**Background**

Design and technology teachers want a small working machine that each pupil builds, runs and explains. The product is a motorised wooden Ferris wheel kit with six hanging benches. It comes as loose pieces for pupils of ten and over, and stands on a classroom table. Sales are put at 10,000 kits a year.

**Goals**

- The wheel turns steadily at 20 to 30 rpm on fresh cells, and the benches hang upright all the way round.
- Any bench can carry a 5 g toy figure, in any pattern of full and empty benches.
- Pupils can see at least one step of the speed reduction at work, and count out its ratio.
- One switch starts and stops the ride.
- Pupils build it by hand, without tools, wet glue or soldering. No push may exceed 80 N.

**Constraints**

- Size when running, over everything that sticks out or swings: 170 mm along the wheel, 105 mm along its axle, 220 mm high.
- Mass: 220 g at most with cells, since teachers carry class sets between rooms.
- Supply: 3 V from two AA cells (IEC LR6), which schools stock. Running power is about 0.5 W.
- Cells can be changed without taking the ride apart.
- A wheel held still with the switch on, or a short circuit in wiring that pupils handle, must not make anything too hot to touch.
- Use is indoors and dry, in lessons, with rough handling by children.
- Parts and making should cost no more than 6 euros a kit, before packing.

## Design

**What the ride has to do**

One 5 g figure at radius r asks 0.05 N × r of the wheel. The worst pattern is three figures on neighbouring benches, which count as two at full radius. With the pivots at 66 mm that is 2 × 0.049 × 66 = 6.5 mN·m. Friction adds about 0.9 mN·m: 56 g turning, the three figures included, on a 5.25 mm radius at a coefficient of 0.3. The drive must give 7.4 mN·m. Children's hands load the joints far more than the ride does, so the joints set the wood sizes.

**A wheel between two towers**

A wheel hung from one tower would save a piece, but it leaves the axle's far end unsupported and puts a bending load on a push-fit joint. I use two A-frame towers, 54 mm apart inside, with two rims 36 mm apart and six crossbars between them. Each bench swings on its crossbar. Turning, the benches sweep about 159 mm.

**Why the motor stands on end**

An in-line gearmotor some 55 mm long, set along the axle, would make the ride about 126 mm deep: 41.5 mm to the deck's rear tabs, 29.5 mm to the tower's face, then the motor. The limit is 105 mm. A flat TT gearmotor has its shaft across its 18.8 mm thickness, so it lies against the tower and the depth is about 99 mm.

Its motor can point up or down. Pointing up, its neck would meet the axle's end, 35 mm above the shaft. So it hangs down, over the front fence. Its lowest point is 53.6 mm below the shaft and the fence is 33 mm high. That puts the wheel's axis at 122 mm or more; I take 128 mm, which leaves 6 mm over the fence. The 70.5 mm rim then tops out at 198.5 mm.

**Slow enough to hang upright**

Behind its wiring the gearmotor turns at 95 × (3 − 0.17 × 4.8) / (3 − 0.15 × 2.7) = 80 rpm. A wheel fixed straight to it would push the benches outward at about half of gravity. A second stage is needed, and the pupils should see it. A rubber band on two pulleys is quiet, but it slips and has nothing to count. I choose open gears of 12 and 40 teeth, which give 24 rpm and an outward push of 4% of gravity.

Moulded gears would run more smoothly. Two small moulds at perhaps 3,000 euros each add 0.60 euro a kit in the first year, a tenth of the cost aim. Gears cut from the kit's own sheet add almost nothing. Module 1.35 makes each tooth 1.9 mm thick at the pitch line. A stalled wheel puts 0.055 / 0.027 = 2 N on a tooth, roughly 4 MPa at the narrowest overlap of 1.9 mm, with a form factor of 0.2. Backlash is 0.4 mm as cut, for the laser's scatter and the wheel's drop in its bore.

**One sheet, 2.5 mm thick**

All 59 wooden pieces, of 23 kinds, are basswood plywood cut by laser. A router can't follow a 2.5 mm slot with square corners and small ribs. The laser needs no tool per piece, and the slots can be reset to each batch's measured thickness.

The pieces cover about 560 cm². Sheet of 4 mm would add some 50 g at 0.6 g/cm³ and take the kit from 194 g past 220 g. At 3 mm the motor shaft would stand only 5.9 mm out of the tower, too short for a washer and pinion of 6 mm plus running play. At 2.5 mm it stands out 6.4 mm and both fit.

**Joints a child can push home**

A plain press fit in plywood is loose or immovable within the laser's 0.1 mm. So slots are nearly to size, with two crush ribs 0.12 mm high that make the grip 0.26 mm tight. Tabs have 0.4 mm lead-ins. I estimate 30 N for a tab, 50 N for the pinion and 70 N for a tower; a test joint must confirm this.

Held by its tabs alone, a fence wall may pull off at about 8 N, not counting its corner fingers, and children will grab the fence. So the deck's six tabs reach 5 mm past the walls, and a peg through each locks its wall on. A pegged tab holds about 50 N: two planes of 2.5 × 2.5 mm, at an assumed 4 MPa in shear.

**The axle and what turns on it**

A dowel would need a second stock and separate collars. Two strips halved together make a cross measuring 10.5 mm over its corners, and the 11 mm bores run on those. Shoulders on the strips leave the wheel 0.8 mm of end float. A slotted cap outside each tower holds its strip. The strips' heads are 9.4 and 10.2 mm wide, so the rear strip can't go into the motor tower.

Front rim, spacer disc and gear are locked by two keys. The disc is needed because the motor shaft reaches 1.2 mm past the gear; without it the spokes would strike the shaft. A loose washer behind the pinion sets it in the gear's plane.

The motor alone makes the gears nip with only about 2 N, but a hand turning the wheel can make them nip harder. So the upper tab of each motor box side runs on 6 mm through the tower, as a guard on either side of the mesh. It leaves 3 to 4 mm under the gear and 2 mm beside the pinion, too little for a finger. The front rim's hub and the tower's stem cover the mesh from behind and in front.

**Benches**

Two hangers, a seat and a back make a bench. The 5.3 mm eyes ride on the crossbar's 4 × 2.5 mm necks, and the bar's 8 mm wide middle keeps the bench off the rims. Friction in the eye can hold an empty bench about 2° off plumb: 0.3 × 2.4 / 22.

On short hangers, with the seat's middle 4 mm ahead of the pivot, a 5 g figure would tip a 1.7 g bench by some 14°: 5 × 4 / (5 × 11 + 1.7 × 15). So the seat hangs 28 mm below the pivot and only 1 mm ahead of it, and the hangers bow forward to balance the back. The empty bench weighs 2.2 g, centred 0.8 mm behind the pivot, and leans back about 2°: 0.8 / 22. A figure tips it forward by about 1°: (5 × 1 − 2.2 × 0.8) / (5 × 21 + 2.2 × 22).

Seat and back can hardly tilt in their long slots, and ribs on both pieces would take about 120 N. So the panels' own slots run 0.3 mm clear, and only the hangers' ribs grip: 120 / 2 = 60 N.

**Supply, wiring and heat**

A stall straight from the cells would draw 3 / 3.2 = 0.94 A and put 2.4 W into the motor. Running needs about 0.17 A, so I buy the battery holder with a resettable fuse of 0.25 A hold and 0.5 A trip as the link between its cells. A short anywhere outside the holder passes through it.

The fuse's 1.6 ohm costs some speed. At its hold current the wheel still gets 40 × (0.25 − 0.15) / 0.95 × 3.33 × 0.85 = 12 mN·m, against the 7.4 needed. Three figures being lifted draw about 0.21 A and slow the wheel to about 22 rpm.

The holder lies under the deck, its cells just over 2 mm clear of the table, and 11 mm off centre, to leave room for the rocker switch and its push-on connectors. The motor has a keyed plug. Its leads rise through a notch in the deck's edge, and no lead crosses a moving joint.

**Order of building**

1. Benches go on their crossbars; rim, disc and gear on their keys; then the crossbars between the rims.
2. The axle strips go in from both sides. The motor is boxed on its tower, and washer and pinion go on its shaft.
3. Both towers and caps go on the axle.
4. The towers are pressed, one after the other, into the bare deck, flat on the table, which backs it against the 70 N.
5. Holder, socket and switch follow, then three walls. The motor is plugged in, and the front wall shuts in its leads. Six pegs lock the walls.
6. Cells go in from the open underside.

**Check against the brief**

- Speed: met by calculation when lightly loaded, 24 rpm. At the worst loading, about 22 rpm is only about a tenth above the 20 rpm limit and rests on assumed friction and resistance, so it isn't shown. It must be measured, also after the fuse has tripped; if it falls below 20 rpm, the gears need a lower ratio.
- Benches upright: about 6° off plumb at worst by calculation, from 2° of lean, 2° of friction lag and 2° for the outward push of 4% of gravity; to be tested.
- Figures: 5 g in any pattern is met on torque. Headroom is a weak spot, with only about 23 mm between seat and crossbar. The brief gives no height for the figure, so this stays open until the buyer states one; a taller figure needs longer hangers and, as the benches clear the deck by only about 6 mm, perhaps a higher axle.
- Visible reduction: met, 40 teeth to 12. The tower's stem hides the pinion from the front, but it shows from the side, above and below the guard, and the shaft's other end turns in view outside the motor box.
- One switch: met.
- Hand building: no tools, wet glue or solder. A tower takes an estimated 70 N. The box front, with four tabs, and each long wall, with two deck tabs and two corner fingers, would take about 120 N if pushed on square, and the rear rim has six tenons. These must be worked home one joint at a time to stay under 80 N; to be tested. Where a push still goes over, the ribs must be cut lower. A bench panel takes an estimated 60 N pushed on square.
- Size: met, about 159 × 99 × 198.5 mm.
- Mass: met by estimate, 194 g.
- Supply: 3 V from two AA cells, met. Power is about 0.5 W running light. Three figures take up to 0.63 W while lifted, but only 3 × (0.15 − (6.5 − 0.9) × 0.85 / 3.33 × 0.95 / 40) = 0.35 W on the way down, so a turn still averages about 0.5 W: met.
- Cell change: met, from below.
- Use: plywood suits dry rooms, but rough handling isn't shown. Pegs lock the walls, while the towers sit in the deck by grip alone, and a hand forcing the wheel can put more than the stall's 2 N on a tooth. Both need a test by hand before release; towers that pull out must get pegs too, and teeth that break need a larger module.
- Heat: a short trips the fuse, and so does a stall down to 2.4 V. The tripped fuse gets hot itself, but is shut in behind the holder's end cap. Pupils can touch that cap, so its outside must be measured during a stall and during a short, and the cap made deeper if it gets too hot. Flatter cells leave under 0.7 W in the motor, an estimated rise of 30 K; to be tested.
- Cost: not costed. One sheet material, no moulds and stock electrical parts serve it. Bought parts, plywood and laser time must be priced for 10,000 kits a year, against the 6 euros, before release.

The cap's heat also holds up the release. Until it has been measured I can't call the need for cool surfaces met, and the model that follows doesn't have the deeper cap that the result may ask for.

design.py (build123d, millimetres) builds the pieces and their assembly, and ends with product, the parts list, where each made piece names the folder of its shop programs. Its other words: bodies: what moves as one, the first standing still; joins: how the copies of a body hold; joints: a tree, each at 0 in the pose drawn; couples: gears, screws, belts and cables; cables: drawn only; order: each copy with the way it comes from, and how far; show: about six seconds of the product at work; carries: the load of its use; yearly: how many are made in a year; spec: the ratings, loads, sizes and flows of such a product; drives: what moves each axis; tools: tool points with their payload. Part 1 of 2:

FILE: design.py
"""Motorised plywood kit: six benches, a TT gearmotor, two AA cells and a rocker switch.

The axle lies along x, with the motor toward +x (the front); the switch faces -y.
Every plywood piece is drawn flat on XY, from z = 0 to SHEET.
"""

from math import acos, cos, degrees, radians, sin, tan

from build123d import *


# Sheet and joints
SHEET = 2.5  # basswood craft plywood; set to each batch's measured thickness
# A slot's faces are only snug; two narrow crush ribs make it 0.26 tight, against the laser's 0.1 on either piece.
# A tab goes home with about 30 N, a tower with 70 and the pinion with 50
GRIP = 0.02
SLOT = SHEET - GRIP
RIB_H, RIB_W = 0.12, 0.6
RIB_AT = 2.2  # from the root of a halving slot
TAB = 10
NOTCH = TAB + GRIP  # an open notch grips by its ribs alone
LEAD_IN = 0.4  # chamfer on the corners of tabs

# Base
DECK_W, DECK_L, DECK_TOP = 68, 101, 21.5
DECK_UNDER = DECK_TOP - SHEET
TAB_Y = 33.5  # outer tabs of the deck and of the towers' feet
PICKET_W, PICKET_TOP, RAIL_TOP = 5, 33, 29.5
LONG_PICKETS, SHORT_PICKETS = 9, 6
FENCE_GAP_H, FENCE_GAP_Z = 3, 25
FINGER_Z = 9.5
LEAD_NOTCH_W, LEAD_NOTCH_DEEP = 7, 2  # way for the motor leads
LOCK_L, LOCK_W = 3 * SHEET, TAB - 2 * LEAD_IN  # the deck's tabs run on past the walls, a little narrower
PEG_W, PEG_HEAD_W, PEG_HEAD_H = 5, 8, 3  # a peg through each locks the wall on

# Towers
AXIS_Z = 128
TOWER_X = 27  # inner faces
MID_TAB = 20
FOOT_APEX = 49
FOOT_WINDOW_W, FOOT_WINDOW_Z, FOOT_WINDOW_R = 40, 11.5, 3
MAST_W, MAST_OVER, NECK_R = 16.5, 12, 4

# Wheel
WHEEL_ANGLE = -8  # first spoke, from +y toward +z
SPOKES, SPOKE_W = 6, 4.5
RIM_R, RIM_INNER_R, RIM_GAP = 70.5, 63.7, 36
FRONT_HUB_R, FRONT_BLEND = 32, 1
REAR_HUB_R, REAR_BLEND = 10, 5
RIM_BLEND = 1
BAR_R = 66
BORE = 11
DISC_D = 34
KEY_W, KEY_R = 6, 13
KEY_HEAD = 9  # stops the key behind the front rim
BAR_W, BAR_L, BAR_NECK, BAR_TENON = 8, 18, 4, 2.5

# Axle
AXLE_W, CAP_D = 10.2, 17.5  # the cross is 10.5 over its corners: 0.5 of play in the bore
FRONT_HEAD_W = 9.4  # the rear strip's head is too wide for this slot, so the strips can't be changed over
END_FLOAT = 0.8
AXLE_SHOULDER = 2.5  # stops the wheel endwise

# Plywood gears
MODULE, GEAR_TEETH, PINION_TEETH = 1.35, 40, 12
PRESSURE_ANGLE, BACKLASH = 20, 0.4  # about 0.3 when the wheel lies on its axle
PINION_ADDENDUM, PINION_DEDENDUM = 0.8, 1.6  # in modules; the roots are relieved
PINION_RIB_PITCH = 2.4  # the bore is snug on the round, with two ribs on each flat
WASHER_D, WASHER_BORE = 11.5, 5.8  # under the pinion's roots, and clear of the gear's tips
MESH_EASE = 0.15  # offsets the wheel's 0.25 drop in its bore
SHAFT_Z = AXIS_Z - MODULE * (GEAR_TEETH + PINION_TEETH) / 2 - MESH_EASE

# Gondola, from its pivot, as it hangs
EYE_D, EYE_OUTER_D = 5.3, 8.6
HANGER_GAP = 19.5
# Bowed forward, to balance the back
HANGER = [(-2.2, -3), (3, -15), (-7.5, -17.5), (-12.7, -23.6), (-8.5, -33.8), (6.4, -30.7), (14, -16), (2.6, -3)]
HANGER_CORNER_R = 2
PANEL_L, PANEL_W, PANEL_PLAY = 30, 11, 0.3
SEAT_AT, SEAT_ANGLE = (1, -28), 12  # middle of the panel, and the way it slides out
BACK_AT, BACK_ANGLE = (-7.9, -25), 113

# TT gearmotor, from its output shaft; z along that shaft, the motor toward -y
CASE_W, CASE_T, CASE_TOP, CASE_FOOT, CASE_R, CASE_WALL = 22.4, 18.8, 11.2, -25.8, 4, 1.3
NECK_END, NECK_T, CASE_EDGE_R = -36.5, 17.2, 0.5
SHAFT_D, SHAFT_FLATS, SHAFT_L, SHAFT_FLAT_L = 5.4, 3.7, 37, 8
NOSE_W, NOSE_T, NOSE_L, NOSE_HOLE = 5.2, 2.8, 5.4, 2
PIP_D, PIP_H = 4.6, 1.8
HOOK_Y, HOOK_W, HOOK_L, HOOK_H, HOOK_SLOT = -31.2, 5, 3, 2.4, 1
MOUNT_X, MOUNT_Y, MOUNT_D = 8.75, -20, 3
CORNER_X, CORNER_Y, CORNER_D = 9, -23.3, 1.6  # a small hole in each corner of the foot
SCREW_X, SCREW_Y, SCREW_D, SCREW_L, SCREW_HEAD_D, SCREW_HEAD_H = 6, -22.5, 1.8, 14, 3, 1.4
RECESS_W = 0.5
BOSS = (9, 10, 2)  # round the screw and mounting holes: width, length, radius
STRAP_W, STRAP_WAIST, STRAP_T, STRAP_R = 10, 8, 0.8, 2
# Its gear train, 48:1
FINE_MODULE, FINE_BACKLASH, RUN = 0.5, 0.12, 0.1
ROTOR_TEETH, CROWN_TEETH, CROWN_PINION, IDLER_TEETH, STEP_PINION, STEP_TEETH = 8, 24, 9, 36, 15, 30
CROWN_TOOTH_W, CROWN_TOOTH_H, CROWN_TOOTH_L = 1.1, 1.3, 1
PIN_Y = -FINE_MODULE * (STEP_PINION + STEP_TEETH) / 2
PIN_D, PIN_L = 2, 17.6
SHAFT_PIN_L = 27  # steel, knurled at both ends; it joins the two ends of the output shaft, and the idler spins on its middle
THRUST_D, THRUST_T = 7, 1
CROWN_Z, IDLER_Z, THIRD_Z, OUTPUT_Z, FINE_FACE = -4.7, -1.1, 2.8, 4.9, 1.8
# Its size 130 motor, from the front face; z along the rotor
CAN_D, CAN_FLATS, CAN_L, CAN_WALL, MOTOR_L = 20, 15.2, 20.5, 0.5, 25
BUSH_D, BUSH_H, TAIL_D, TAIL_H, TAIL_FLAT = 6, 1.6, 10, 2, 4
END_CAP_R, CRIMP_W, CRIMP_L, CRIMP_DEEP = 1.5, 3, 1.5, 0.6
SPINDLE_D, SPINDLE_OUT, SPINDLE_TAIL, SPINDLE_GRIP = 2, 9.5, -27.8, 0.04
ARMATURE_D, ARMATURE_L, ARMATURE_Z, POLES, POLE_W = 13, 8.5, -10, 3, 2
SHOE_T, SHOE_GAP, AIR_GAP, MAGNET_L, MAGNET_ARC = 1, 2, 0.5, 13, 90
WINDING_W, WINDING_L, WINDING_DEEP = 5.2, 12.5, 2.6
COMMUTATOR_D, COMMUTATOR_L, BRUSH_Z, COLLAR_D = 4, 5, -22.6, 3
END_CAP_WALL = 1.2
TAG_Y, TAG_OUT, TAG_W, TAG_T = 5.8, 9.2, 2, 0.3

# Motor box, from the output shaft
BOX_W, BOX_TOP, BOX_BOTTOM, BOX_R = 33, 16, -50.5, 2
BOX_DEEP, BOX_INSIDE = 19.2, 22.8
BOX_TABS = (1.5, -33.5)
GUARD_L, GUARD_W = 6, 5  # the sides' upper tabs run on through the tower, and keep fingers out of the mesh
BOX_X = TOWER_X + SHEET
MOTOR_X = BOX_X + BOX_DEEP / 2
SHAFT_HOLE, PIP_HOLE = 6.2, 4.8  # the pip locates the gearmotor; the shaft hole is eased to run clear
NOSE_PLAY = 0.6
HOOK_WINDOW = (5.6, 4.6)
STRAP_WINDOW_W, STRAP_WINDOW_TOP, STRAP_WINDOW_R = 10.6, -28.6, 1

# Along the axle, from the motor tower. Pressing the pinion home on its washer pushes the gearmotor back on the box's front,
# so its float in the box becomes the washer's running play. The gear lies in the pinion's plane; they overlap by 1.9 at the least.
WASHER_X = TOWER_X - (BOX_DEEP - CASE_T) / 2 - SHEET
GEAR_X = WASHER_X - SHEET
DISC_X = GEAR_X - SHEET
FRONT_RIM_X = DISC_X - SHEET
REAR_RIM_X = FRONT_RIM_X - RIM_GAP - SHEET
BAR_X = FRONT_RIM_X - RIM_GAP / 2

# KCD11 rocker switch, from the panel's face
SWITCH_Z = 9
CUTOUT = (13.5, 8.5)  # KCD11 panel cut-out
CUTOUT_EASE = 0.1  # the laser's scatter
BEZEL, BEZEL_H = (15, 10.5), 1.5
SWITCH_DEEP, SWITCH_PLAY, BARB, EAR_T = 9.5, 0.1, 0.45, 0.5
ROCKER, ROCKER_H, ROCKER_TILT, ROCKER_PIN, ROCKER_DISH_R = (9.4, 6.4), 2.2, 12, 1.6, 9
BLADE_X, BLADE_W, BLADE_T, BLADE_L = 2.5, 2.8, 0.5, 5.5  # 2.8 x 0.5 push-on tabs

# Holder for two AA cells (IEC LR6) under the deck
HOLDER_W, HOLDER_L, HOLDER_H, HOLDER_WALL = 32, 58, 15, 1.2
HOLDER_Y = 11
TAPE = (24, 50, 1)
CELL_D, CELL_L, CELL_X = 14.3, 50.3, 7.6
BAY_D, BAY_MOUTH = 14.6, 13.5  # an LR6 cell may be 14.5 across
CELL_Z = HOLDER_WALL + BAY_D / 2
CELL_BUTTON_D, CELL_BUTTON_H = 5.1, 1.2
EYELET_D, EYELET_HEAD_D, EYELET_TAIL_D, EYELET_HEAD_H = 2.4, 7, 3.8, 0.5
LUG_W, LUG_T, LUG_REACH = 2.4, 0.3, 5  # solder tags; the wire lies so far from the eyelet
COIL_WIRE, COIL_D, COIL_TIP_D, COIL_TURNS = 0.5, 6, 3.6, 4
CONTACT_Y = HOLDER_L / 2 - HOLDER_WALL - EYELET_HEAD_H
COIL_L = 2 * CONTACT_Y - CELL_L  # as squeezed by the cell; 9 when free
# A cap shuts in the tags at each end
FUSE_D, FUSE_T, FUSE_PITCH, FUSE_WIRE = 7.4, 3, 5.1, 0.5
HOLDER_CAP_DEEP, HOLDER_CAP_WALL = 3.6, 1

# Leads and their connectors under the deck
LEAD_D, LEAD_BEND = 1.3, 4.5  # 26 AWG
RECEPTACLE = (3.2, 4.8, 14)  # over its sleeve
PLUG, PLUG_KEY, PLUG_PITCH = (5.8, 3.6, 7), (2, 0.9), 2  # JST PH, two poles; housings only
SOCKET, SOCKET_DEEP = (7.4, 5.4, 11), 4.5
PLUG_GRIP = 0.04  # of the plug in its socket, and of a receptacle on its blade
SOCKET_X, SOCKET_Y = 23, 1  # its mouth
PAD = (7, 10, 1)

ON_BASE = (Align.CENTER, Align.MIN)
STANDING = (Align.CENTER, Align.CENTER, Align.MIN)


def polar(radius, angle):
    return radius * cos(radians(angle)), radius * sin(radians(angle))


def tab(width, length=SHEET):
    """Corners of a tab that stands up from the origin, with its lead-in."""
    side, tip, neck = width / 2, width / 2 - LEAD_IN, length - LEAD_IN
    return (-side, 0), (side, 0), (side, neck), (tip, length), (-tip, length), (-side, neck)


def mortise(width, thickness=SLOT):
    """Corners of the slot for a tab of that width, along y, with a crush rib at each end."""
    side, end = thickness / 2, (width - GRIP) / 2
    half = [(-side, -end), (-RIB_W / 2, -end), (0, RIB_H - end), (RIB_W / 2, -end), (side, -end)]
    return *half, *[(-x, -y) for x, y in half]


def halving(length):
    """Corners of an open slot from its root along +x, with a crush rib on each cheek."""
    side = SLOT / 2
    half = [(0, -side), (RIB_AT - RIB_W / 2, -side), (RIB_AT, RIB_H - side), (RIB_AT + RIB_W / 2, -side), (length, -side)]
    return *half, *[(x, -y) for x, y in reversed(half)]


def gear_outline(module, teeth, backlash, addendum=1, dedendum=1.25):
    """Involute spur gear with a tooth on +x; each gear takes half the backlash."""
    pitch = module * teeth / 2
    base, root, tip = pitch * cos(radians(PRESSURE_ANGLE)), pitch - dedendum * module, pitch + addendum * module

    def involute(radius):
        angle = acos(min(base / radius, 1))
        return degrees(tan(angle) - angle)

    def flank(radius, side):
        return polar(radius, side * (90 / teeth - degrees(backlash / 4 / pitch) + involute(pitch) - involute(radius)))

    start = base if base > root + module / 4 else root
    with BuildSketch(mode=Mode.PRIVATE) as tooth:
        with BuildLine():
            for side in (1, -1):
                Line((0, 0), flank(start, side))
                ThreePointArc(flank(start, side), flank(pitch, side), flank(tip, side))
            Line(flank(tip, 1), flank(tip, -1))
        make_face()
    with BuildSketch(mode=Mode.PRIVATE) as outline:
        Circle(root)
        with PolarLocations(0, teeth):
            add(tooth.sketch)
    return outline.sketch


def fence(length, pickets):
    """A wall standing on y = 0: round pickets over a rail, with a gap under the rail between each two."""
    pitch = (length - PICKET_W) / (pickets - 1)
    with BuildSketch(mode=Mode.PRIVATE) as wall:
        Rectangle(length, RAIL_TOP, align=ON_BASE)
        with Locations((0, PICKET_TOP - PICKET_W)), GridLocations(pitch, 0, pickets, 1):
            SlotOverall(2 * PICKET_W, PICKET_W, rotation=90)
        with Locations((0, FENCE_GAP_Z)), GridLocations(pitch, 0, pickets - 1, 1):
            Rectangle(pitch - PICKET_W, FENCE_GAP_H, mode=Mode.SUBTRACT)
    return wall.sketch


def tower(stem_w, stem_h):
    """An open A-frame on three tabs, with a stem of that size and the mast; y = 0 is the deck's top."""
    window_h = FOOT_WINDOW_W * FOOT_APEX / DECK_L
    with BuildSketch(mode=Mode.PRIVATE) as frame:
        Polygon((-DECK_L / 2, 0), (DECK_L / 2, 0), (0, FOOT_APEX), align=None)
        Rectangle(stem_w, stem_h, align=ON_BASE)
        fillet(frame.vertices().group_by(Axis.Y)[1], NECK_R)
        if stem_w > MAST_W:
            fillet(frame.vertices().group_by(Axis.Y)[-1], BOX_R)
        with Locations((0, FOOT_APEX)):
            SlotOverall(AXIS_Z + MAST_OVER - DECK_TOP - FOOT_APEX, MAST_W, rotation=90, align=(Align.MIN, Align.CENTER))
        with BuildSketch(mode=Mode.SUBTRACT) as window:
            Polygon((-FOOT_WINDOW_W / 2, FOOT_WINDOW_Z), (FOOT_WINDOW_W / 2, FOOT_WINDOW_Z), (0, FOOT_WINDOW_Z + window_h), align=None)
            fillet(window.vertices().sort_by(Axis.Y)[-1], FOOT_WINDOW_R)
        Polygon(*tab(MID_TAB), align=None, rotation=180)
        with GridLocations(2 * TAB_Y, 0, 2, 1):
            Polygon(*tab(TAB), align=None, rotation=180)
    return frame.sketch


def rim(hub_r, hub_blend):
    """Band, spokes and hub, with the bore and a mortise for each crossbar."""
    with BuildSketch(mode=Mode.PRIVATE) as wheel:
        Circle(RIM_R)
        Circle(RIM_INNER_R, mode=Mode.SUBTRACT)
        Circle(hub_r)
        with PolarLocations(0, SPOKES):
            Rectangle(BAR_R, SPOKE_W, align=(Align.MIN, Align.CENTER))
        for radius, blend in ((hub_r, hub_blend), (RIM_INNER_R, RIM_BLEND)):
            fillet([v for v in wheel.vertices() if abs(Vector(v).length - radius) < 0.01], blend)
        Circle(BORE / 2, mode=Mode.SUBTRACT)
        with PolarLocations(BAR_R, SPOKES):
            Polygon(*mortise(BAR_TENON), align=None, mode=Mode.SUBTRACT)
    return wheel.sketch


def axle_strip(wheel_face, head_w):
    """Half of the cross axle. Its round head passes through one tower; its fork straddles the other half and butts on the other tower."""
    head, shoulder = BOX_X + SHEET, wheel_face + END_FLOAT / 2
    with BuildSketch(mode=Mode.PRIVATE) as strip:
        Rectangle(2 * TOWER_X, AXLE_W)
        Rectangle(head, head_w, align=(Align.MIN, Align.CENTER))
        Polygon(*halving(TOWER_X), align=None, rotation=180, mode=Mode.SUBTRACT)
        chamfer(strip.vertices().group_by(Axis.X)[0], LEAD_IN)
        with Locations((head, 0)):
            Circle(head_w / 2)
        with Locations((shoulder, AXLE_W / 2)):
            Rectangle(TOWER_X - shoulder, AXLE_SHOULDER, align=Align.MIN)
        with Locations((BOX_X + SHEET / 2, 0)):  # notch for the cap
            Polygon(*halving(AXLE_W), align=None, rotation=90, mode=Mode.SUBTRACT)
    return strip.sketch


def keyed_bore():
    """The bore and the two key slots of front rim, disc and gear."""
    with BuildSketch(mode=Mode.PRIVATE) as holes:
        Circle(BORE / 2)
        with PolarLocations(KEY_R, 2):
            Polygon(*mortise(KEY_W), align=None)
    return holes.sketch


def box_slots():
    """The four slots for the box's sides, about the output shaft."""
    with BuildSketch(mode=Mode.PRIVATE) as slots:
        with Locations(*[(0, y) for y in BOX_TABS]), GridLocations(BOX_INSIDE + SHEET, 0, 2, 1):
            Polygon(*mortise(TAB), align=None)
    return slots.sketch


def flatted(diameter, flats):
    """A circle with two flats, which face +x and -x."""
    with BuildSketch(mode=Mode.PRIVATE) as section:
        Circle(diameter / 2)
        Rectangle(flats, 2 * diameter, mode=Mode.INTERSECT)
    return section.sketch


# ---- Base


def make_deck():
    with BuildPart() as deck:
        with BuildSketch():
            Rectangle(DECK_W, DECK_L)
            with PolarLocations(DECK_L / 2, 2, start_angle=90):
                Polygon(*tab(TAB), align=None, rotation=-90)
                Rectangle(LOCK_L, LOCK_W, align=(Align.MIN, Align.CENTER))
            with GridLocations(0, 2 * TAB_Y, 1, 2), PolarLocations(DECK_W / 2, 2):
                Polygon(*tab(TAB), align=None, rotation=-90)
                Rectangle(LOCK_L, LOCK_W, align=(Align.MIN, Align.CENTER))
            with PolarLocations(DECK_L / 2 + 1.5 * SHEET, 2, start_angle=90):  # slots for the wall pegs
                Polygon(*mortise(PEG_W), align=None, mode=Mode.SUBTRACT)
            with GridLocations(0, 2 * TAB_Y, 1, 2), PolarLocations(DECK_W / 2 + 1.5 * SHEET, 2):
                Polygon(*mortise(PEG_W), align=None, mode=Mode.SUBTRACT)
            with GridLocations(2 * TOWER_X + SHEET, 0, 2, 1):  # the long slots are cut to size, with the ribs on their cheeks
                Polygon(*mortise(SHEET + GRIP, MID_TAB), align=None, rotation=90, mode=Mode.SUBTRACT)
            with GridLocations(2 * TOWER_X + SHEET, 2 * TAB_Y, 2, 2):
                Polygon(*mortise(TAB), align=None, mode=Mode.SUBTRACT)
            with Locations((DECK_W / 2, 0)):
                Rectangle(2 * LEAD_NOTCH_DEEP, LEAD_NOTCH_W, mode=Mode.SUBTRACT)
        extrude(amount=SHEET)
    return deck.part


def make_long_wall():
    with BuildPart() as wall:
        with BuildSketch():
            add(fence(DECK_L + 2 * SHEET, LONG_PICKETS))
            with Locations((0, DECK_TOP - SHEET / 2)), GridLocations(2 * TAB_Y, 0, 2, 1):
                Polygon(*mortise(TAB), align=None, rotation=90, mode=Mode.SUBTRACT)
            with Locations((0, FINGER_Z)), GridLocations(DECK_L + SHEET, 0, 2, 1):
                Polygon(*mortise(NOTCH, SHEET), align=None, mode=Mode.SUBTRACT)
        extrude(amount=SHEET)
    return wall.part


def make_end_wall():
    with BuildPart() as wall:
        with BuildSketch():
            add(fence(DECK_W, SHORT_PICKETS))
            with Locations((0, FINGER_Z)), PolarLocations(DECK_W / 2, 2):
                Polygon(*tab(TAB), align=None, rotation=-90)
            with Locations((0, DECK_TOP - SHEET / 2)):
                Polygon(*mortise(TAB), align=None, rotation=90, mode=Mode.SUBTRACT)
        extrude(amount=SHEET)
    return wall.part


def make_switch_wall():
    with BuildPart() as wall:
        add(make_end_wall())
        with BuildSketch(), Locations((0, SWITCH_Z)):
            Rectangle(CUTOUT[0] + CUTOUT_EASE, CUTOUT[1] + CUTOUT_EASE)
        extrude(amount=SHEET, mode=Mode.SUBTRACT)
    return wall.part


def make_wall_peg():
    """Goes down through a deck tab, outside the wall; its head lies on the tab at y = 0."""
    with BuildPart() as peg:
        with BuildSketch():
            Polygon(*tab(PEG_W, 2 * SHEET), align=None, rotation=180)
            Rectangle(PEG_HEAD_W, PEG_HEAD_H, align=ON_BASE)
        extrude(amount=SHEET)
    return peg.part


# ---- Towers, motor box and axle


def make_rear_tower():
    with BuildPart() as rear:
        with BuildSketch():
            add(tower(MAST_W, AXIS_Z - DECK_TOP))
            with Locations((0, AXIS_Z - DECK_TOP)):
                Polygon(*mortise(AXLE_W), align=None, mode=Mode.SUBTRACT)
        extrude(amount=SHEET)
    return rear.part


def make_motor_tower():
    shaft = SHAFT_Z - DECK_TOP
    with BuildPart() as front:
        with BuildSketch():
            add(tower(BOX_W, shaft + BOX_TOP))
            with Locations((0, AXIS_Z - DECK_TOP)):
                Polygon(*mortise(FRONT_HEAD_W), align=None, rotation=90, mode=Mode.SUBTRACT)
            with Locations((0, shaft)):
                add(box_slots(), mode=Mode.SUBTRACT)
                Circle(SHAFT_HOLE / 2, mode=Mode.SUBTRACT)
            with Locations((0, shaft + PIN_Y)):  # the TT gearmotor's locating pip
                Circle(PIP_HOLE / 2, mode=Mode.SUBTRACT)
            with Locations((0, shaft + HOOK_Y)):  # and its strap hook
                Rectangle(*HOOK_WINDOW, mode=Mode.SUBTRACT)
        extrude(amount=SHEET)
    return front.part


def make_box_side():
    with BuildPart() as side:
        with BuildSketch():
            with Locations((0, BOX_BOTTOM)):
                Rectangle(BOX_DEEP, BOX_TOP - BOX_BOTTOM, align=ON_BASE)
            with Locations(*[(0, y) for y in BOX_TABS]), PolarLocations(BOX_DEEP / 2, 2):
                Polygon(*tab(TAB), align=None, rotation=-90)
            with Locations((-BOX_DEEP / 2, BOX_TABS[0] + TAB / 2 - LEAD_IN)):  # the gears' guard
                Rectangle(SHEET + GUARD_L, GUARD_W, align=Align.MAX)
            with Locations((0, BOX_TOP - SHEET / 2)):
                Polygon(*mortise(NOTCH, SHEET), align=None, rotation=90, mode=Mode.SUBTRACT)
        extrude(amount=SHEET)
    return side.part


def make_box_front():
    with BuildPart() as front:
        with BuildSketch() as face:
            with Locations((0, BOX_BOTTOM)):
                Rectangle(BOX_W, BOX_TOP - BOX_BOTTOM, align=ON_BASE)
            fillet(face.vertices().group_by(Axis.Y)[-1], BOX_R)
            with Locations((0, BOX_BOTTOM)):
                Rectangle(STRAP_WINDOW_W, STRAP_WINDOW_TOP - BOX_BOTTOM, align=ON_BASE, mode=Mode.SUBTRACT)
            fillet(face.vertices().group_by(Axis.Y)[1], STRAP_WINDOW_R)
            add(box_slots(), mode=Mode.SUBTRACT)
            Circle(SHAFT_HOLE / 2, mode=Mode.SUBTRACT)
        extrude(amount=SHEET)
    return front.part


def make_box_lid():
    with BuildPart() as lid:
        with BuildSketch():
            Rectangle(BOX_DEEP, BOX_INSIDE)
            with PolarLocations(BOX_INSIDE / 2, 2, start_angle=90):
                Polygon(*tab(TAB), align=None, rotation=-90)
            Rectangle(NOSE_T + NOSE_PLAY, NOSE_W + NOSE_PLAY, mode=Mode.SUBTRACT)  # the TT gearmotor's nose lug
        extrude(amount=SHEET)
    return lid.part


def make_front_axle():
    with BuildPart() as axle:
        extrude(axle_strip(GEAR_X + SHEET, FRONT_HEAD_W), amount=SHEET)
    return axle.part


def make_rear_axle():
    with BuildPart() as axle:
        extrude(axle_strip(-REAR_RIM_X, AXLE_W), amount=SHEET)
    return axle.part


def make_axle_cap():
    with BuildPart() as cap:
        with BuildSketch():
            Circle(CAP_D / 2)
            Polygon(*halving(CAP_D), align=None, rotation=180, mode=Mode.SUBTRACT)
        extrude(amount=SHEET)
    return cap.part


# ---- Wheel


def make_front_rim():
    with BuildPart() as front:
        with BuildSketch():
            add(rim(FRONT_HUB_R, FRONT_BLEND))
            add(keyed_bore(), mode=Mode.SUBTRACT)
        extrude(amount=SHEET)
    return front.part


def make_rear_rim():
    with BuildPart() as rear:
        extrude(rim(REAR_HUB_R, REAR_BLEND), amount=SHEET)
    return rear.part


def make_crossbar():
    with BuildPart() as bar:
        with BuildSketch():
            Rectangle(BAR_L, BAR_W)
            Rectangle(RIM_GAP, BAR_NECK)
            with PolarLocations(RIM_GAP / 2, 2):
                Polygon(*tab(BAR_TENON), align=None, rotation=-90)
        extrude(amount=SHEET)
    return bar.part


def make_spacer_disc():
    with BuildPart() as disc:
        with BuildSketch():
            Circle(DISC_D / 2)
            add(keyed_bore(), mode=Mode.SUBTRACT)
        extrude(amount=SHEET)
    return disc.part


def make_gear():
    with BuildPart() as gear:
        with BuildSketch():
            add(gear_outline(MODULE, GEAR_TEETH, BACKLASH), rotation=180 / GEAR_TEETH)
            add(keyed_bore(), mode=Mode.SUBTRACT)
        extrude(amount=SHEET)
    return gear.part


def make_hub_key():
    with BuildPart() as key:
        with BuildSketch():
            Polygon(*tab(KEY_W, 3 * SHEET), align=None, rotation=-90)
            Rectangle(SHEET, KEY_HEAD, align=(Align.MAX, Align.CENTER))
        extrude(amount=SHEET)
    return key.part


def make_pinion():
    with BuildPart() as pinion:
        with BuildSketch():
            add(gear_outline(MODULE, PINION_TEETH, BACKLASH, PINION_ADDENDUM, PINION_DEDENDUM))
            add(flatted(SHAFT_D - GRIP, SHAFT_FLATS), mode=Mode.SUBTRACT)  # TT output shaft
            with PolarLocations(SHAFT_FLATS / 2, 2), GridLocations(0, PINION_RIB_PITCH, 1, 2):
                Polygon((0, -RIB_W / 2), (0, RIB_W / 2), (-RIB_H, 0), align=None)
        extrude(amount=SHEET)
    return pinion.part


def make_pinion_washer():
    """Lies loose on the shaft between tower and pinion, and stops the pinion in the gear's plane."""
    with BuildPart() as washer:
        with BuildSketch():
            Circle(WASHER_D / 2)
            Circle(WASHER_BORE / 2, mode=Mode.SUBTRACT)
        extrude(amount=SHEET)
    return washer.part


# ---- Gondola


def make_hanger():
    with BuildPart() as hanger:
        with BuildSketch() as face:
            Polygon(*HANGER, align=None)
            fillet(face.vertices().sort_by(Axis.Y)[0], HANGER_CORNER_R)
            Circle(EYE_OUTER_D / 2)
            Circle(EYE_D / 2, mode=Mode.SUBTRACT)
            with Locations(Location(SEAT_AT, SEAT_ANGLE), Location(BACK_AT, BACK_ANGLE)):
                Polygon(*halving(PANEL_W), align=None, mode=Mode.SUBTRACT)
        extrude(amount=SHEET)
    return hanger.part


def make_bench_panel():
    """Seat or back, halved into both hangers."""
    with BuildPart() as panel:
        with BuildSketch():
            Rectangle(PANEL_L, PANEL_W)
            with GridLocations(HANGER_GAP + SHEET, 0, 2, 1):
                Rectangle(SHEET + PANEL_PLAY, PANEL_W, align=(Align.CENTER, Align.MAX), mode=Mode.SUBTRACT)  # only the hangers' ribs grip
        extrude(amount=SHEET)
    return panel.part


# ---- Parts of the bought TT gearmotor


def gearbox_half():
    """One half of the case, from its seam at z = 0."""
    length, room = CASE_TOP - CASE_FOOT, CASE_T / 2 - CASE_WALL
    neck_plane = Plane(origin=(0, CASE_FOOT, 0), x_dir=(0, 0, 1), z_dir=(0, -1, 0))
    with BuildPart(mode=Mode.PRIVATE) as half:
        with BuildSketch() as face:
            with Locations((0, CASE_FOOT)):
                Rectangle(CASE_W, length, align=ON_BASE)
            fillet(face.vertices().group_by(Axis.Y)[-1], CASE_R)
        extrude(amount=CASE_T / 2)
        fillet(half.edges().group_by(Axis.Z)[-1], CASE_EDGE_R)
        with BuildSketch(neck_plane):
            add(flatted(CASE_W - RUN, NECK_T))
            add(flatted(CAN_D, CAN_FLATS), mode=Mode.SUBTRACT)
        extrude(amount=CASE_FOOT - NECK_END)
        split(bisect_by=Plane.XY)
        with BuildSketch():
            with Locations((0, CASE_FOOT + CASE_WALL)):
                RectangleRounded(CASE_W - 2 * CASE_WALL, length - 2 * CASE_WALL, CASE_R - CASE_WALL, align=ON_BASE)
            with Locations((0, SCREW_Y)), GridLocations(2 * MOUNT_X, 0, 2, 1):
                RectangleRounded(*BOSS, mode=Mode.SUBTRACT)
        extrude(amount=room, mode=Mode.SUBTRACT)
        with BuildSketch(neck_plane):
            Circle(BUSH_D / 2)
        extrude(amount=-BUSH_H, mode=Mode.SUBTRACT)
        with Locations((0, HOOK_Y, NECK_T / 2)):
            Box(HOOK_W, HOOK_L, HOOK_H, align=STANDING)
        with BuildSketch():
            Circle((SHAFT_D + RUN) / 2)
            with Locations((0, MOUNT_Y)), GridLocations(2 * MOUNT_X, 0, 2, 1):
                Circle(MOUNT_D / 2)
            with Locations((0, SCREW_Y)), GridLocations(2 * SCREW_X, 0, 2, 1):
                Circle(SCREW_D / 2)
            with Locations((0, CORNER_Y)), GridLocations(2 * CORNER_X, 0, 2, 1):
                Circle(CORNER_D / 2)
            with Locations((0, HOOK_Y + HOOK_L / 2)):
                Rectangle(HOOK_W, HOOK_SLOT, align=ON_BASE)
        extrude(amount=CASE_T, mode=Mode.SUBTRACT)
        with Locations((0, PIN_Y)):
            Cylinder(PIN_D / 2, PIN_L, mode=Mode.SUBTRACT)
    return half.part


def make_gearbox_case():
    with BuildPart() as case:
        add(gearbox_half(), rotation=(0, 180, 0))
        with BuildSketch(), Locations((0, CASE_TOP + NOSE_L / 2)):
            Rectangle(NOSE_W, NOSE_L)
            Circle(NOSE_HOLE / 2, mode=Mode.SUBTRACT)
        extrude(amount=NOSE_T / 2, both=True)
        with Locations((0, PIN_Y, -CASE_T / 2 - PIP_H)):
            Cylinder(PIP_D / 2, PIP_H + CASE_T / 2 + CROWN_Z - RUN, align=STANDING)
        with Locations((0, PIN_Y)):
            Cylinder(PIN_D / 2, PIN_L, mode=Mode.SUBTRACT)
        with Locations((0, SCREW_Y, -CASE_T / 2)), GridLocations(2 * SCREW_X, 0, 2, 1):
            Cylinder(SCREW_HEAD_D / 2 + RUN, 4 * SCREW_HEAD_H, mode=Mode.SUBTRACT)
    return case.part


def make_gearbox_cover():
    return gearbox_half()


def make_case_screw():
    with BuildPart() as screw:
        Cylinder(SCREW_HEAD_D / 2, SCREW_HEAD_H, align=STANDING)
        with Locations((0, 0, -SCREW_L)):
            Cylinder(SCREW_D / 2, SCREW_L, align=STANDING)
        with Locations((0, 0, SCREW_HEAD_H)), PolarLocations(0, 2, angular_range=180):
            Box(SCREW_D, RECESS_W, SCREW_HEAD_H, mode=Mode.SUBTRACT)
    return screw.part


def make_gear_pin():
    with BuildPart() as pin:
        Cylinder(PIN_D / 2, PIN_L)
    return pin.part


def stepped_gear(teeth, pinion_teeth, length):
    with BuildPart(mode=Mode.PRIVATE) as gear:
        extrude(gear_outline(FINE_MODULE, teeth, FINE_BACKLASH), amount=FINE_FACE)
        extrude(gear_outline(FINE_MODULE, pinion_teeth, FINE_BACKLASH), amount=length)
        Cylinder((PIN_D + RUN) / 2, length, align=STANDING, mode=Mode.SUBTRACT)
    return gear.part


def make_idler_gear():
    return stepped_gear(IDLER_TEETH, STEP_PINION, OUTPUT_Z - IDLER_Z - RUN)


def make_third_gear():
    return stepped_gear(STEP_TEETH, STEP_PINION, CASE_T / 2 - CASE_WALL - THIRD_Z - RUN)


def make_crown_gear():
    pitch_r, length = FINE_MODULE * CROWN_TEETH / 2, THIRD_Z - CROWN_Z - RUN
    with BuildPart(mode=Mode.PRIVATE) as tooth:
        with BuildSketch(Plane.YZ.offset(pitch_r - FINE_MODULE / 2)), Locations((0, FINE_FACE)):
            Trapezoid(CROWN_TOOTH_W, CROWN_TOOTH_H, 90 - PRESSURE_ANGLE, align=ON_BASE)
        extrude(amount=CROWN_TOOTH_L)
    with BuildPart() as crown:
        Cylinder(pitch_r + CROWN_TOOTH_L, FINE_FACE, align=STANDING)
        with PolarLocations(0, CROWN_TEETH):
            add(tooth.part)
        extrude(gear_outline(FINE_MODULE, CROWN_PINION, FINE_BACKLASH), amount=length)
        Cylinder((PIN_D + RUN) / 2, length, align=STANDING, mode=Mode.SUBTRACT)
    return crown.part


def shaft_end(start):
    """One end of the output shaft, from z = start to its tip, with the bore that grips the pin."""
    with BuildPart(mode=Mode.PRIVATE) as end:
        with BuildSketch(Plane.XY.offset(start)):
            add(flatted(SHAFT_D, SHAFT_FLATS))
        extrude(amount=SHAFT_L / 2 - start)
        chamfer(end.edges().group_by(Axis.Z)[-1], LEAD_IN)
        with Locations((0, 0, start)):
            Cylinder(SHAFT_D / 2, SHAFT_L / 2 - SHAFT_FLAT_L - start, align=STANDING)
        Cylinder((PIN_D - SPINDLE_GRIP) / 2, SHAFT_L, mode=Mode.SUBTRACT)
    return end.part


def make_output_shaft():
    """The end that carries the plywood pinion; its collar runs inside the case."""
    with BuildPart() as shaft:
        add(shaft_end(RUN - IDLER_Z))
        with BuildSketch(Plane.XY.offset(CASE_T / 2 - CASE_WALL - RUN)):
            Circle(THRUST_D / 2)
            Circle(SHAFT_D / 2, mode=Mode.SUBTRACT)
        extrude(amount=-THRUST_T)
    return shaft.part


def make_output_gear():
    """The last gear, moulded with the shaft's other end."""
    with BuildPart() as gear:
        add(shaft_end(OUTPUT_Z))
        with BuildSketch(Plane.XY.offset(OUTPUT_Z)):
            add(gear_outline(FINE_MODULE, STEP_TEETH, FINE_BACKLASH))
            Circle(SHAFT_D / 2, mode=Mode.SUBTRACT)
        extrude(amount=CASE_T / 2 - CASE_WALL - OUTPUT_Z - RUN)
    return gear.part


def make_shaft_pin():
    with BuildPart() as pin:
        Cylinder(PIN_D / 2, SHAFT_PIN_L)
        chamfer(pin.edges().filter_by(GeomType.CIRCLE), LEAD_IN)
    return pin.part


def make_motor_can():
    with BuildPart() as can:
        with BuildSketch():
            add(flatted(CAN_D, CAN_FLATS))
        extrude(amount=-CAN_L)
        with BuildSketch(Plane.XY.offset(-CAN_WALL)):
            add(flatted(CAN_D - 2 * CAN_WALL, CAN_FLATS - 2 * CAN_WALL))
        extrude(amount=-CAN_L, mode=Mode.SUBTRACT)
        Cylinder(BUSH_D / 2, BUSH_H, align=STANDING)
        Cylinder((SPINDLE_D + RUN) / 2, 2 * BUSH_H, mode=Mode.SUBTRACT)
        with Locations((0, 0, -CAN_L)):  # notches where the can is crimped to its end cap
            Box(CRIMP_W, 2 * CAN_D, CRIMP_L, align=STANDING, mode=Mode.SUBTRACT)
    return can.part


def make_motor_magnet():
    with BuildPart() as magnet:
        with BuildSketch():
            Circle(CAN_D / 2 - CAN_WALL)
            Circle(ARMATURE_D / 2 + AIR_GAP, mode=Mode.SUBTRACT)
            Polygon((0, 0), polar(CAN_D, 90 - MAGNET_ARC / 2), polar(CAN_D, 90 + MAGNET_ARC / 2), align=None, mode=Mode.INTERSECT)
        extrude(amount=MAGNET_L / 2, both=True)
    return magnet.part


def make_motor_brush():
    """A leaf that lies on the commutator and runs out to its solder tag."""
    leaf = (COMMUTATOR_D + TAG_T) / 2
    with BuildPart() as brush:
        with BuildSketch():
            with BuildLine():
                FilletPolyline((-COMMUTATOR_D / 2, leaf), (COMMUTATOR_D / 2, leaf), (COMMUTATOR_D, TAG_Y), (TAG_OUT, TAG_Y), radius=TAG_W / 2)
                offset(amount=TAG_T / 2)
            make_face()
        extrude(amount=TAG_W / 2, both=True)
    return brush.part


def make_motor_end_cap():
    with BuildPart() as cap:
        with BuildSketch(Plane.XY.offset(-MOTOR_L)):
            add(flatted(CAN_D, CAN_FLATS))
        extrude(amount=MOTOR_L - CAN_L)
        fillet(cap.edges().group_by(Axis.Z)[0], END_CAP_R)
        with BuildSketch(Plane.XY.offset(-MOTOR_L)):
            Circle(TAIL_D / 2)
            with Locations((TAIL_FLAT, 0)):
                Rectangle(TAIL_D, TAIL_D, align=(Align.MIN, Align.CENTER), mode=Mode.SUBTRACT)
        extrude(amount=-TAIL_H)
        with Locations((0, 0, -MOTOR_L)), GridLocations(0, CAN_D, 1, 2):  # grooves for the can's crimps
            Box(CRIMP_W, 2 * CRIMP_DEEP, MOTOR_L, align=STANDING, mode=Mode.SUBTRACT)
        with BuildSketch(Plane.XY.offset(END_CAP_WALL - MOTOR_L)):
            add(flatted(CAN_D - 2 * END_CAP_WALL, CAN_FLATS - 2 * END_CAP_WALL))
        extrude(amount=MOTOR_L, mode=Mode.SUBTRACT)
        with Locations((CAN_FLATS / 2, 0, BRUSH_Z)), GridLocations(0, 2 * TAG_Y, 1, 2):
            Box(CAN_FLATS / 2, TAG_T, TAG_W, mode=Mode.SUBTRACT)
        Cylinder((SPINDLE_D + RUN) / 2, 3 * MOTOR_L, mode=Mode.SUBTRACT)
    return cap.part


def make_motor_strap():
    foot, hook, neck = -MOTOR_L - STRAP_T, HOOK_Y - CASE_FOOT, NECK_END - CASE_FOOT
    with BuildPart() as strap:
        with BuildSketch(Plane.XZ) as band:
            with Locations((0, foot)):
                Rectangle(NECK_T + 2 * STRAP_T, hook + HOOK_L - foot, align=ON_BASE)
            fillet(band.vertices().group_by(Axis.Y)[0], STRAP_R + STRAP_T)
            with Locations((0, -MOTOR_L)):
                RectangleRounded(NECK_T, 2 * MOTOR_L, STRAP_R, align=ON_BASE, mode=Mode.SUBTRACT)
        extrude(amount=STRAP_W / 2, both=True)
        with Locations((0, 0, foot)), GridLocations(0, STRAP_WAIST + STRAP_W, 1, 2):
            Box(CAN_D, STRAP_W, neck - foot, align=STANDING, mode=Mode.SUBTRACT)
        with BuildSketch(Plane.XY.offset(foot)):
            add(flatted(CAN_D - 2 * END_CAP_R, NECK_T - 2 * STRAP_R))
        extrude(amount=STRAP_T)
        Cylinder(TAIL_D / 2 + RUN, 3 * MOTOR_L, mode=Mode.SUBTRACT)
        with Locations((0, 0, hook)):
            Box(CAN_D, HOOK_W, HOOK_L, mode=Mode.SUBTRACT)
    return strap.part


def make_motor_rotor():
    with BuildPart() as rotor:
        with BuildSketch(Plane.XY.offset(ARMATURE_Z)):
            Circle(ARMATURE_D / 2)
            Circle(ARMATURE_D / 2 - SHOE_T, mode=Mode.SUBTRACT)
            with PolarLocations(ARMATURE_D / 2, POLES, start_angle=180 / POLES):
                Rectangle(4 * SHOE_T, SHOE_GAP, mode=Mode.SUBTRACT)
            with PolarLocations(0, POLES):
                Rectangle((ARMATURE_D - SHOE_T) / 2, POLE_W, align=(Align.MIN, Align.CENTER))
            Circle(SPINDLE_D)
        extrude(amount=ARMATURE_L / 2, both=True)
        with Locations((0, 0, SPINDLE_TAIL)):
            Cylinder(SPINDLE_D / 2, SPINDLE_OUT - SPINDLE_TAIL, align=STANDING)
        with Locations((0, 0, END_CAP_WALL + RUN - MOTOR_L)):
            Cylinder(COMMUTATOR_D / 2, COMMUTATOR_L, align=STANDING)
        with Locations((0, 0, -CAN_WALL - RUN - BUSH_H)):
            Cylinder(COLLAR_D / 2, BUSH_H, align=STANDING)
    return rotor.part


def make_motor_winding():
    with BuildPart() as winding:
        with BuildSketch(Plane.YZ.offset(SPINDLE_D)):
            RectangleRounded(WINDING_W, WINDING_L, POLE_W)
            Rectangle(POLE_W, ARMATURE_L, mode=Mode.SUBTRACT)
        extrude(amount=WINDING_DEEP)
    return winding.part


def make_motor_pinion():
    with BuildPart() as pinion:
        with BuildSketch():
            add(gear_outline(FINE_MODULE, ROTOR_TEETH, FINE_BACKLASH))
            Circle((SPINDLE_D - SPINDLE_GRIP) / 2, mode=Mode.SUBTRACT)
        extrude(amount=-SPINDLE_OUT / 2)
    return pinion.part


# ---- Parts of the bought switch and battery holder, the connectors and the cells


def make_switch_body():
    width, height = CUTOUT[0] - SWITCH_PLAY, CUTOUT[1] - SWITCH_PLAY
    with BuildPart() as body:
        with BuildSketch():
            RectangleRounded(*BEZEL, BEZEL_H / 2)
        extrude(amount=BEZEL_H)
        chamfer(body.edges().group_by(Axis.Z)[-1], LEAD_IN)
        with Locations((0, 0, -SWITCH_DEEP)):
            Box(width - 4 * BARB - 2 * EAR_T, height, SWITCH_DEEP, align=STANDING)
        with BuildSketch(Plane.XZ):  # two spring ears, whose barbs catch behind the wall
            edge, foot, knee = width / 2, -SWITCH_DEEP, 2 * EAR_T - SWITCH_DEEP
            Polygon((edge, 0), (edge - EAR_T, 0), (edge - EAR_T, knee), (0, knee), (0, foot), (edge - BARB / 2, foot), (edge + BARB, -SHEET), (edge, -SHEET), align=None)
            mirror(about=Plane.YZ)
        extrude(amount=height / 4, both=True)
        Box(ROCKER[0] + 4 * SWITCH_PLAY, ROCKER[1] + 2 * SWITCH_PLAY, SWITCH_DEEP, mode=Mode.SUBTRACT)
        Cylinder((ROCKER_PIN + SWITCH_PLAY) / 2, height, rotation=(90, 0, 0), mode=Mode.SUBTRACT)
        with Locations((0, 0, -SWITCH_DEEP)), GridLocations(2 * BLADE_X, 0, 2, 1):
            Box(BLADE_T, BLADE_W, BLADE_L, mode=Mode.SUBTRACT)
    return body.part


def make_switch_rocker():
    with BuildPart() as rocker:
        with BuildSketch(Plane.XZ):
            Circle(ROCKER[0] / 2)
            with Locations((0, -BEZEL_H)):
                Rectangle(2 * ROCKER[0], ROCKER[0], align=ON_BASE, mode=Mode.INTERSECT)
            with Locations((0, ROCKER_H + ROCKER_DISH_R)):
                Circle(ROCKER_DISH_R, mode=Mode.SUBTRACT)
        extrude(amount=ROCKER[1] / 2, both=True)
        Cylinder(ROCKER_PIN / 2, CUTOUT[1] - 2 * BARB, rotation=(90, 0, 0))
    return rocker.part


def make_switch_terminal():
    with BuildPart() as terminal:
        with Locations((0, 0, -BLADE_L)):
            Box(BLADE_T, BLADE_W, 1.5 * BLADE_L, align=STANDING)
        with Locations((0, 0, BLADE_W / 2 - BLADE_L)):
            Cylinder(BLADE_W / 5, BLADE_W, rotation=(0, 90, 0), mode=Mode.SUBTRACT)
    return terminal.part


def make_battery_holder():
    with BuildPart() as holder:
        Box(HOLDER_W, HOLDER_L, HOLDER_H, align=STANDING)
        with BuildSketch(Plane.XZ), Locations((0, CELL_Z)), GridLocations(2 * CELL_X, 0, 2, 1):
            Circle(BAY_D / 2)
            Rectangle(BAY_MOUTH, HOLDER_H, align=ON_BASE)  # the lips snap over the cell
        extrude(amount=HOLDER_L / 2 - HOLDER_WALL, both=True, mode=Mode.SUBTRACT)
        with Locations((0, 0, CELL_Z)):
            Box(HOLDER_W, HOLDER_L / 3, HOLDER_H, align=STANDING, mode=Mode.SUBTRACT)  # room for a finger
            with GridLocations(2 * CELL_X, 0, 2, 1):
                Cylinder(EYELET_D / 2, HOLDER_L, rotation=(90, 0, 0), mode=Mode.SUBTRACT)
    return holder.part


def make_holder_contact():
    """An eyelet through the end wall, its head on the cell's side at z = 0."""
    with BuildPart() as contact:
        Cylinder(EYELET_HEAD_D / 2, EYELET_HEAD_H, align=STANDING)
        Cylinder(EYELET_D / 2, 2 * EYELET_HEAD_H + HOLDER_WALL + LUG_T, align=STANDING)
        with Locations((0, 0, EYELET_HEAD_H + HOLDER_WALL + LUG_T)):
            Cylinder(EYELET_TAIL_D / 2, EYELET_HEAD_H, align=STANDING)
    return contact.part


def make_holder_spring():
    rise = COIL_L - COIL_WIRE
    coil = Helix(rise / COIL_TURNS, rise, COIL_D / 2, center=(0, 0, COIL_WIRE / 2), cone_angle=degrees((COIL_TIP_D - COIL_D) / 2 / rise))
    halves = 2 * COIL_TURNS
    with BuildPart() as spring:
        with BuildSketch(Plane(coil @ 0, z_dir=coil % 0)):
            Circle(COIL_WIRE / 2)
        sweep(path=Wire([coil.trim(k / halves, (k + 1) / halves) for k in range(halves)]), is_frenet=True)
    return spring.part


def make_holder_tag():
    """Soldered to its lead or fuse leg first, then riveted under an eyelet."""
    with BuildPart() as tag:
        with BuildSketch():
            Circle(EYELET_D)
            Rectangle(LUG_W, LUG_REACH + LUG_W / 2, align=(Align.CENTER, Align.MAX))
            Circle(EYELET_D / 2, mode=Mode.SUBTRACT)
        extrude(amount=LUG_T)
    return tag.part


def make_holder_cap():
    """Welded over an end of the holder, its rim on z = 0. A notch in each side grips a lead."""
    with BuildPart() as cap:
        with BuildSketch():
            Rectangle(HOLDER_W, HOLDER_H, align=ON_BASE)
        extrude(amount=HOLDER_CAP_DEEP + HOLDER_CAP_WALL)
        fillet(cap.edges().group_by(Axis.Z)[-1].filter_by(Axis.Y), HOLDER_WALL)
        with BuildSketch(), Locations((0, HOLDER_H / 2)):
            Rectangle(HOLDER_W - 2 * HOLDER_CAP_WALL, HOLDER_H - 2 * HOLDER_CAP_WALL)
        extrude(amount=HOLDER_CAP_DEEP, mode=Mode.SUBTRACT)
        with Locations((0, CELL_Z - LUG_REACH)):
            Box(HOLDER_W, LEAD_D, LUG_T + LEAD_D, align=STANDING, mode=Mode.SUBTRACT)
    return cap.part


def make_foam_tape():
    with BuildPart() as tape:
        Box(*TAPE, align=STANDING)
    return tape.part


def make_fuse():
    """A radial polymer fuse on z = 0; its legs are bent out to lie on two tags."""
    with BuildPart() as fuse:
        Cylinder(FUSE_D / 2, FUSE_T, align=STANDING)
        fillet(fuse.edges().group_by(Axis.Z)[-1], FUSE_T / 4)
        for side in (1, -1):
            with BuildLine(Plane.XY.offset(FUSE_WIRE / 2)) as leg:
                FilletPolyline((side * FUSE_PITCH / 2, 0), (side * FUSE_PITCH / 2, -LUG_REACH), (side * (CELL_X + LUG_W / 2), -LUG_REACH), radius=2 * FUSE_WIRE)
            with BuildSketch(Plane.XZ), Locations((side * FUSE_PITCH / 2, FUSE_WIRE / 2)):
                Circle(FUSE_WIRE / 2)
            sweep(path=leg.line)
    return fuse.part


def make_blade_receptacle():
    """Crimped to its lead, and drawn with its sleeve as one; its mouth is at z = 0."""
    with BuildPart() as receptacle:
        with BuildSketch():
            RectangleRounded(*RECEPTACLE[:2], RECEPTACLE[0] / 4)
        extrude(amount=RECEPTACLE[2])
        Box(BLADE_T - PLUG_GRIP, BLADE_W, BLADE_L + LEAD_IN, align=STANDING, mode=Mode.SUBTRACT)
    return receptacle.part


def plug_section(width):
    """With the rib that lets it in one way only."""
    with BuildSketch(mode=Mode.PRIVATE) as section:
        Rectangle(width, PLUG[1])
        with Locations((0, PLUG[1] / 2)):
            Rectangle(*PLUG_KEY, align=ON_BASE)
    return section.sketch


def make_motor_plug():
    with BuildPart() as plug:
        extrude(plug_section(PLUG[0]), amount=PLUG[2])
        chamfer(plug.edges().group_by(Axis.Z)[0], LEAD_IN)
    return plug.part


def make_motor_socket():
    """Its mouth is at z = 0."""
    with BuildPart() as socket:
        with Locations((0, 0, -SOCKET[2])):
            Box(*SOCKET, align=STANDING)
        extrude(plug_section(PLUG[0] - PLUG_GRIP), amount=-SOCKET_DEEP, mode=Mode.SUBTRACT)
    return socket.part


def make_socket_pad():
    with BuildPart() as pad:
        Box(*PAD, align=STANDING)
    return pad.part


def make_cell():
    with BuildPart() as cell:
        Cylinder(CELL_D / 2, CELL_L - CELL_BUTTON_H, align=STANDING)
        chamfer(cell.edges().filter_by(GeomType.CIRCLE), LEAD_IN)
        Cylinder(CELL_BUTTON_D / 2, CELL_L, align=STANDING)
    return cell.part


# ---- Places


def across(x, y=0, z=0, turn=0):
    """A flat piece standing across the axle, its underside at x, turned about +x."""
    return Pos(x, y, z) * Plane.YZ.location * Rot(0, 0, turn)


def facing(y, x=0, z=0):
    """A flat piece standing along the axle, from y toward -y."""
    return Pos(x, y, z) * Plane.XZ.location


def meshed(angle, toward, teeth, other_teeth):
    """Where a tooth of the other gear stands, when one of this gear stands at angle and the other lies toward."""
    return toward + 180 + (180 - (angle - toward) * teeth) / other_teeth

MID_SHEET = Pos(0, 0, -SHEET / 2)
PEG_PLACES = [
    *[across(x, y, DECK_TOP) for x in (DECK_W / 2 + SHEET, -DECK_W / 2 - 2 * SHEET) for y in (-TAB_Y, TAB_Y)],
    *[facing(y, 0, DECK_TOP) for y in (-DECK_L / 2 - SHEET, DECK_L / 2 + 2 * SHEET)],
]
WHEEL = Pos(0, 0, AXIS_Z) * Rot(WHEEL_ANGLE, 0, 0)
BAR_ANGLES = [k * 360 / SPOKES for k in range(SPOKES)]
PIVOTS = [Vector(BAR_X, *polar(BAR_R, WHEEL_ANGLE + a)) + (0, 0, AXIS_Z) for a in BAR_ANGLES]
FRONT_AXLE = Pos(0, 0, AXIS_Z)
REAR_AXLE = FRONT_AXLE * Rot(-90, 0, 0) * Rot(0, 180, 0)
GEARBOX = across(MOTOR_X, 0, SHAFT_Z)
MOTOR = Pos(MOTOR_X, 0, SHAFT_Z + CASE_FOOT)
END_CAP = MOTOR * Rot(0, 0, 180)  # its tags face the tower
SWITCH = facing(-DECK_L / 2 - SHEET, 0, SWITCH_Z)
HOLDER = Pos(0, HOLDER_Y, DECK_UNDER - TAPE[2]) * Rot(0, 180, 0)
CELL_PLACES = [HOLDER * Rot(0, 0, turn) * Pos(CELL_X, 0, CELL_Z) * Rot(90, 0, 0) for turn in (0, 180)]  # +z toward each cell's plus
HOLDER_ENDS = [HOLDER * Rot(0, 0, turn) * facing(-HOLDER_L / 2) for turn in (0, 180)]  # the leads' end, then the fuse's; +z outward
SOCKET_Z = DECK_UNDER - PAD[2] - SOCKET[1] / 2
SOCKET_MOUTH = Pos(SOCKET_X, SOCKET_Y, SOCKET_Z) * Rot(-90, 0, 0)  # it opens toward +y, its keyway downward

OUTPUT_ANGLE = meshed(WHEEL_ANGLE + 180 / GEAR_TEETH, -90, GEAR_TEETH, PINION_TEETH)
THIRD_ANGLE = meshed(OUTPUT_ANGLE, -90, STEP_TEETH, STEP_PINION)
IDLER_ANGLE = meshed(THIRD_ANGLE, 90, STEP_TEETH, STEP_PINION)
CROWN_ANGLE = meshed(IDLER_ANGLE, -90, IDLER_TEETH, CROWN_PINION)
OUTPUT = GEARBOX * Rot(0, 0, OUTPUT_ANGLE)
ROTOR = MOTOR * Rot(0, 0, 180 + (180 - (CROWN_ANGLE + 90) * CROWN_TEETH) / ROTOR_TEETH)

if __name__ == "__main__":
    long_wall, wall_peg, box_side, axle_cap = make_long_wall(), make_wall_peg(), make_box_side(), make_axle_cap()
    crossbar, hub_key, hanger, panel = make_crossbar(), make_hub_key(), make_hanger(), make_bench_panel()
    screw, magnet, brush, winding = make_case_screw(), make_motor_magnet(), make_motor_brush(), make_motor_winding()
    terminal, contact, spring, cell = make_switch_terminal(), make_holder_contact(), make_holder_spring(), make_cell()
    holder_tag, holder_cap, receptacle = make_holder_tag(), make_holder_cap(), make_blade_receptacle()
    assembly = Compound(children=[
        Pos(0, 0, DECK_UNDER) * make_deck(),  # Deck-1
        across(DECK_W / 2) * long_wall,  # Long wall-1
        across(-DECK_W / 2 - SHEET) * long_wall,  # Long wall-2
        facing(-DECK_L / 2) * make_switch_wall(),  # Switch wall-1
        facing(DECK_L / 2 + SHEET) * make_end_wall(),  # End wall-1
        *[place * wall_peg for place in PEG_PLACES],  # Wall peg
        across(TOWER_X, 0, DECK_TOP) * make_motor_tower(),  # Motor tower-1
        across(-BOX_X, 0, DECK_TOP) * make_rear_tower(),  # Rear tower-1
        facing(-BOX_INSIDE / 2, MOTOR_X, SHAFT_Z) * box_side,  # Box side-1
        facing(BOX_INSIDE / 2 + SHEET, MOTOR_X, SHAFT_Z) * box_side,  # Box side-2
        Pos(MOTOR_X, 0, SHAFT_Z + BOX_TOP - SHEET) * make_box_lid(),  # Box lid-1
        across(BOX_X + BOX_DEEP, 0, SHAFT_Z) * make_box_front(),  # Box front-1
        FRONT_AXLE * MID_SHEET * make_front_axle(),  # Front axle-1
        REAR_AXLE * MID_SHEET * make_rear_axle(),  # Rear axle-1
        *[axle * across(BOX_X) * axle_cap for axle in (FRONT_AXLE, REAR_AXLE)],  # Axle cap
        WHEEL * across(FRONT_RIM_X) * make_front_rim(),  # Front rim-1
        WHEEL * across(REAR_RIM_X) * make_rear_rim(),  # Rear rim-1
        WHEEL * across(DISC_X) * make_spacer_disc(),  # Spacer disc-1
        WHEEL * across(GEAR_X) * make_gear(),  # Gear-1
        *[WHEEL * Rot(a - 90, 0, 0) * Pos(FRONT_RIM_X, 0, KEY_R) * MID_SHEET * hub_key for a in (0, 180)],  # Hub key
        *[WHEEL * Rot(a - 90, 0, 0) * Pos(BAR_X, 0, BAR_R) * MID_SHEET * crossbar for a in BAR_ANGLES],  # Crossbar
        *[Pos(p) * across(x) * hanger for p in PIVOTS for x in (HANGER_GAP / 2, -HANGER_GAP / 2 - SHEET)],  # Hanger
        *[Pos(p + (0, *at)) * Rot(a, 0, 0) * MID_SHEET * panel for p in PIVOTS for at, a in ((SEAT_AT, SEAT_ANGLE), (BACK_AT, BACK_ANGLE))],  # Bench panel
        across(GEAR_X, 0, SHAFT_Z, OUTPUT_ANGLE) * make_pinion(),  # Pinion-1
        across(WASHER_X, 0, SHAFT_Z) * make_pinion_washer(),  # Pinion washer-1
        GEARBOX * make_gearbox_case(),  # Gearbox case-1
        GEARBOX * make_gearbox_cover(),  # Gearbox cover-1
        *[GEARBOX * Pos(x, SCREW_Y, 2 * SCREW_HEAD_H - CASE_T / 2) * Rot(180, 0, 0) * screw for x in (-SCREW_X, SCREW_X)],  # Case screw
        GEARBOX * Pos(0, PIN_Y) * make_gear_pin(),  # Gear pin-1
        OUTPUT * Rot(180, 0, 0) * make_output_shaft(),  # Output shaft-1
        OUTPUT * make_shaft_pin(),  # Shaft pin-1
        OUTPUT * make_output_gear(),  # Output gear-1
        GEARBOX * Pos(0, PIN_Y, THIRD_Z) * Rot(0, 0, THIRD_ANGLE) * make_third_gear(),  # Third gear-1
        GEARBOX * Pos(0, 0, IDLER_Z) * Rot(0, 0, IDLER_ANGLE) * make_idler_gear(),  # Idler gear-1
        GEARBOX * Pos(0, PIN_Y, CROWN_Z) * Rot(0, 0, CROWN_ANGLE) * make_crown_gear(),  # Crown gear-1
        MOTOR * make_motor_can(),  # Motor can-1
        END_CAP * make_motor_end_cap(),  # Motor end cap-1
        MOTOR * make_motor_strap(),  # Motor strap-1
        *[MOTOR * Pos(0, 0, ARMATURE_Z) * Rot(0, 0, a) * magnet for a in (0, 180)],  # Motor magnet
        *[END_CAP * Pos(0, 0, BRUSH_Z) * Rot(a, 0, 0) * brush for a in (0, 180)],  # Motor terminal
        ROTOR * make_motor_rotor(),  # Motor rotor-1
        *[ROTOR * Pos(0, 0, ARMATURE_Z) * Rot(0, 0, k * 360 / POLES) * winding for k in range(POLES)],  # Motor winding
        ROTOR * Pos(0, 0, SPINDLE_OUT) * make_motor_pinion(),  # Motor pinion-1
        SWITCH * make_switch_body(),  # Switch body-1
        SWITCH * Rot(0, -ROCKER_TILT, 0) * make_switch_rocker(),  # Switch rocker-1
        *[SWITCH * Pos(x, 0, -SWITCH_DEEP) * terminal for x in (-BLADE_X, BLADE_X)],  # Switch terminal
        Pos(0, HOLDER_Y, DECK_UNDER - TAPE[2]) * make_foam_tape(),  # Foam tape-1
        HOLDER * make_battery_holder(),  # Battery holder-1
        *[place * Rot(a, 0, 0) * Pos(0, 0, CONTACT_Y) * contact for place in CELL_PLACES for a in (0, 180)],  # Holder contact
        *[place * Pos(0, 0, -CONTACT_Y) * spring for place in CELL_PLACES],  # Holder spring
        *[end * Pos(x, CELL_Z) * holder_tag for end in HOLDER_ENDS for x in (CELL_X, -CELL_X)],  # Holder tag
        HOLDER_ENDS[1] * Pos(0, CELL_Z, LUG_T) * make_fuse(),  # Fuse-1
        *[end * holder_cap for end in HOLDER_ENDS],  # Holder cap
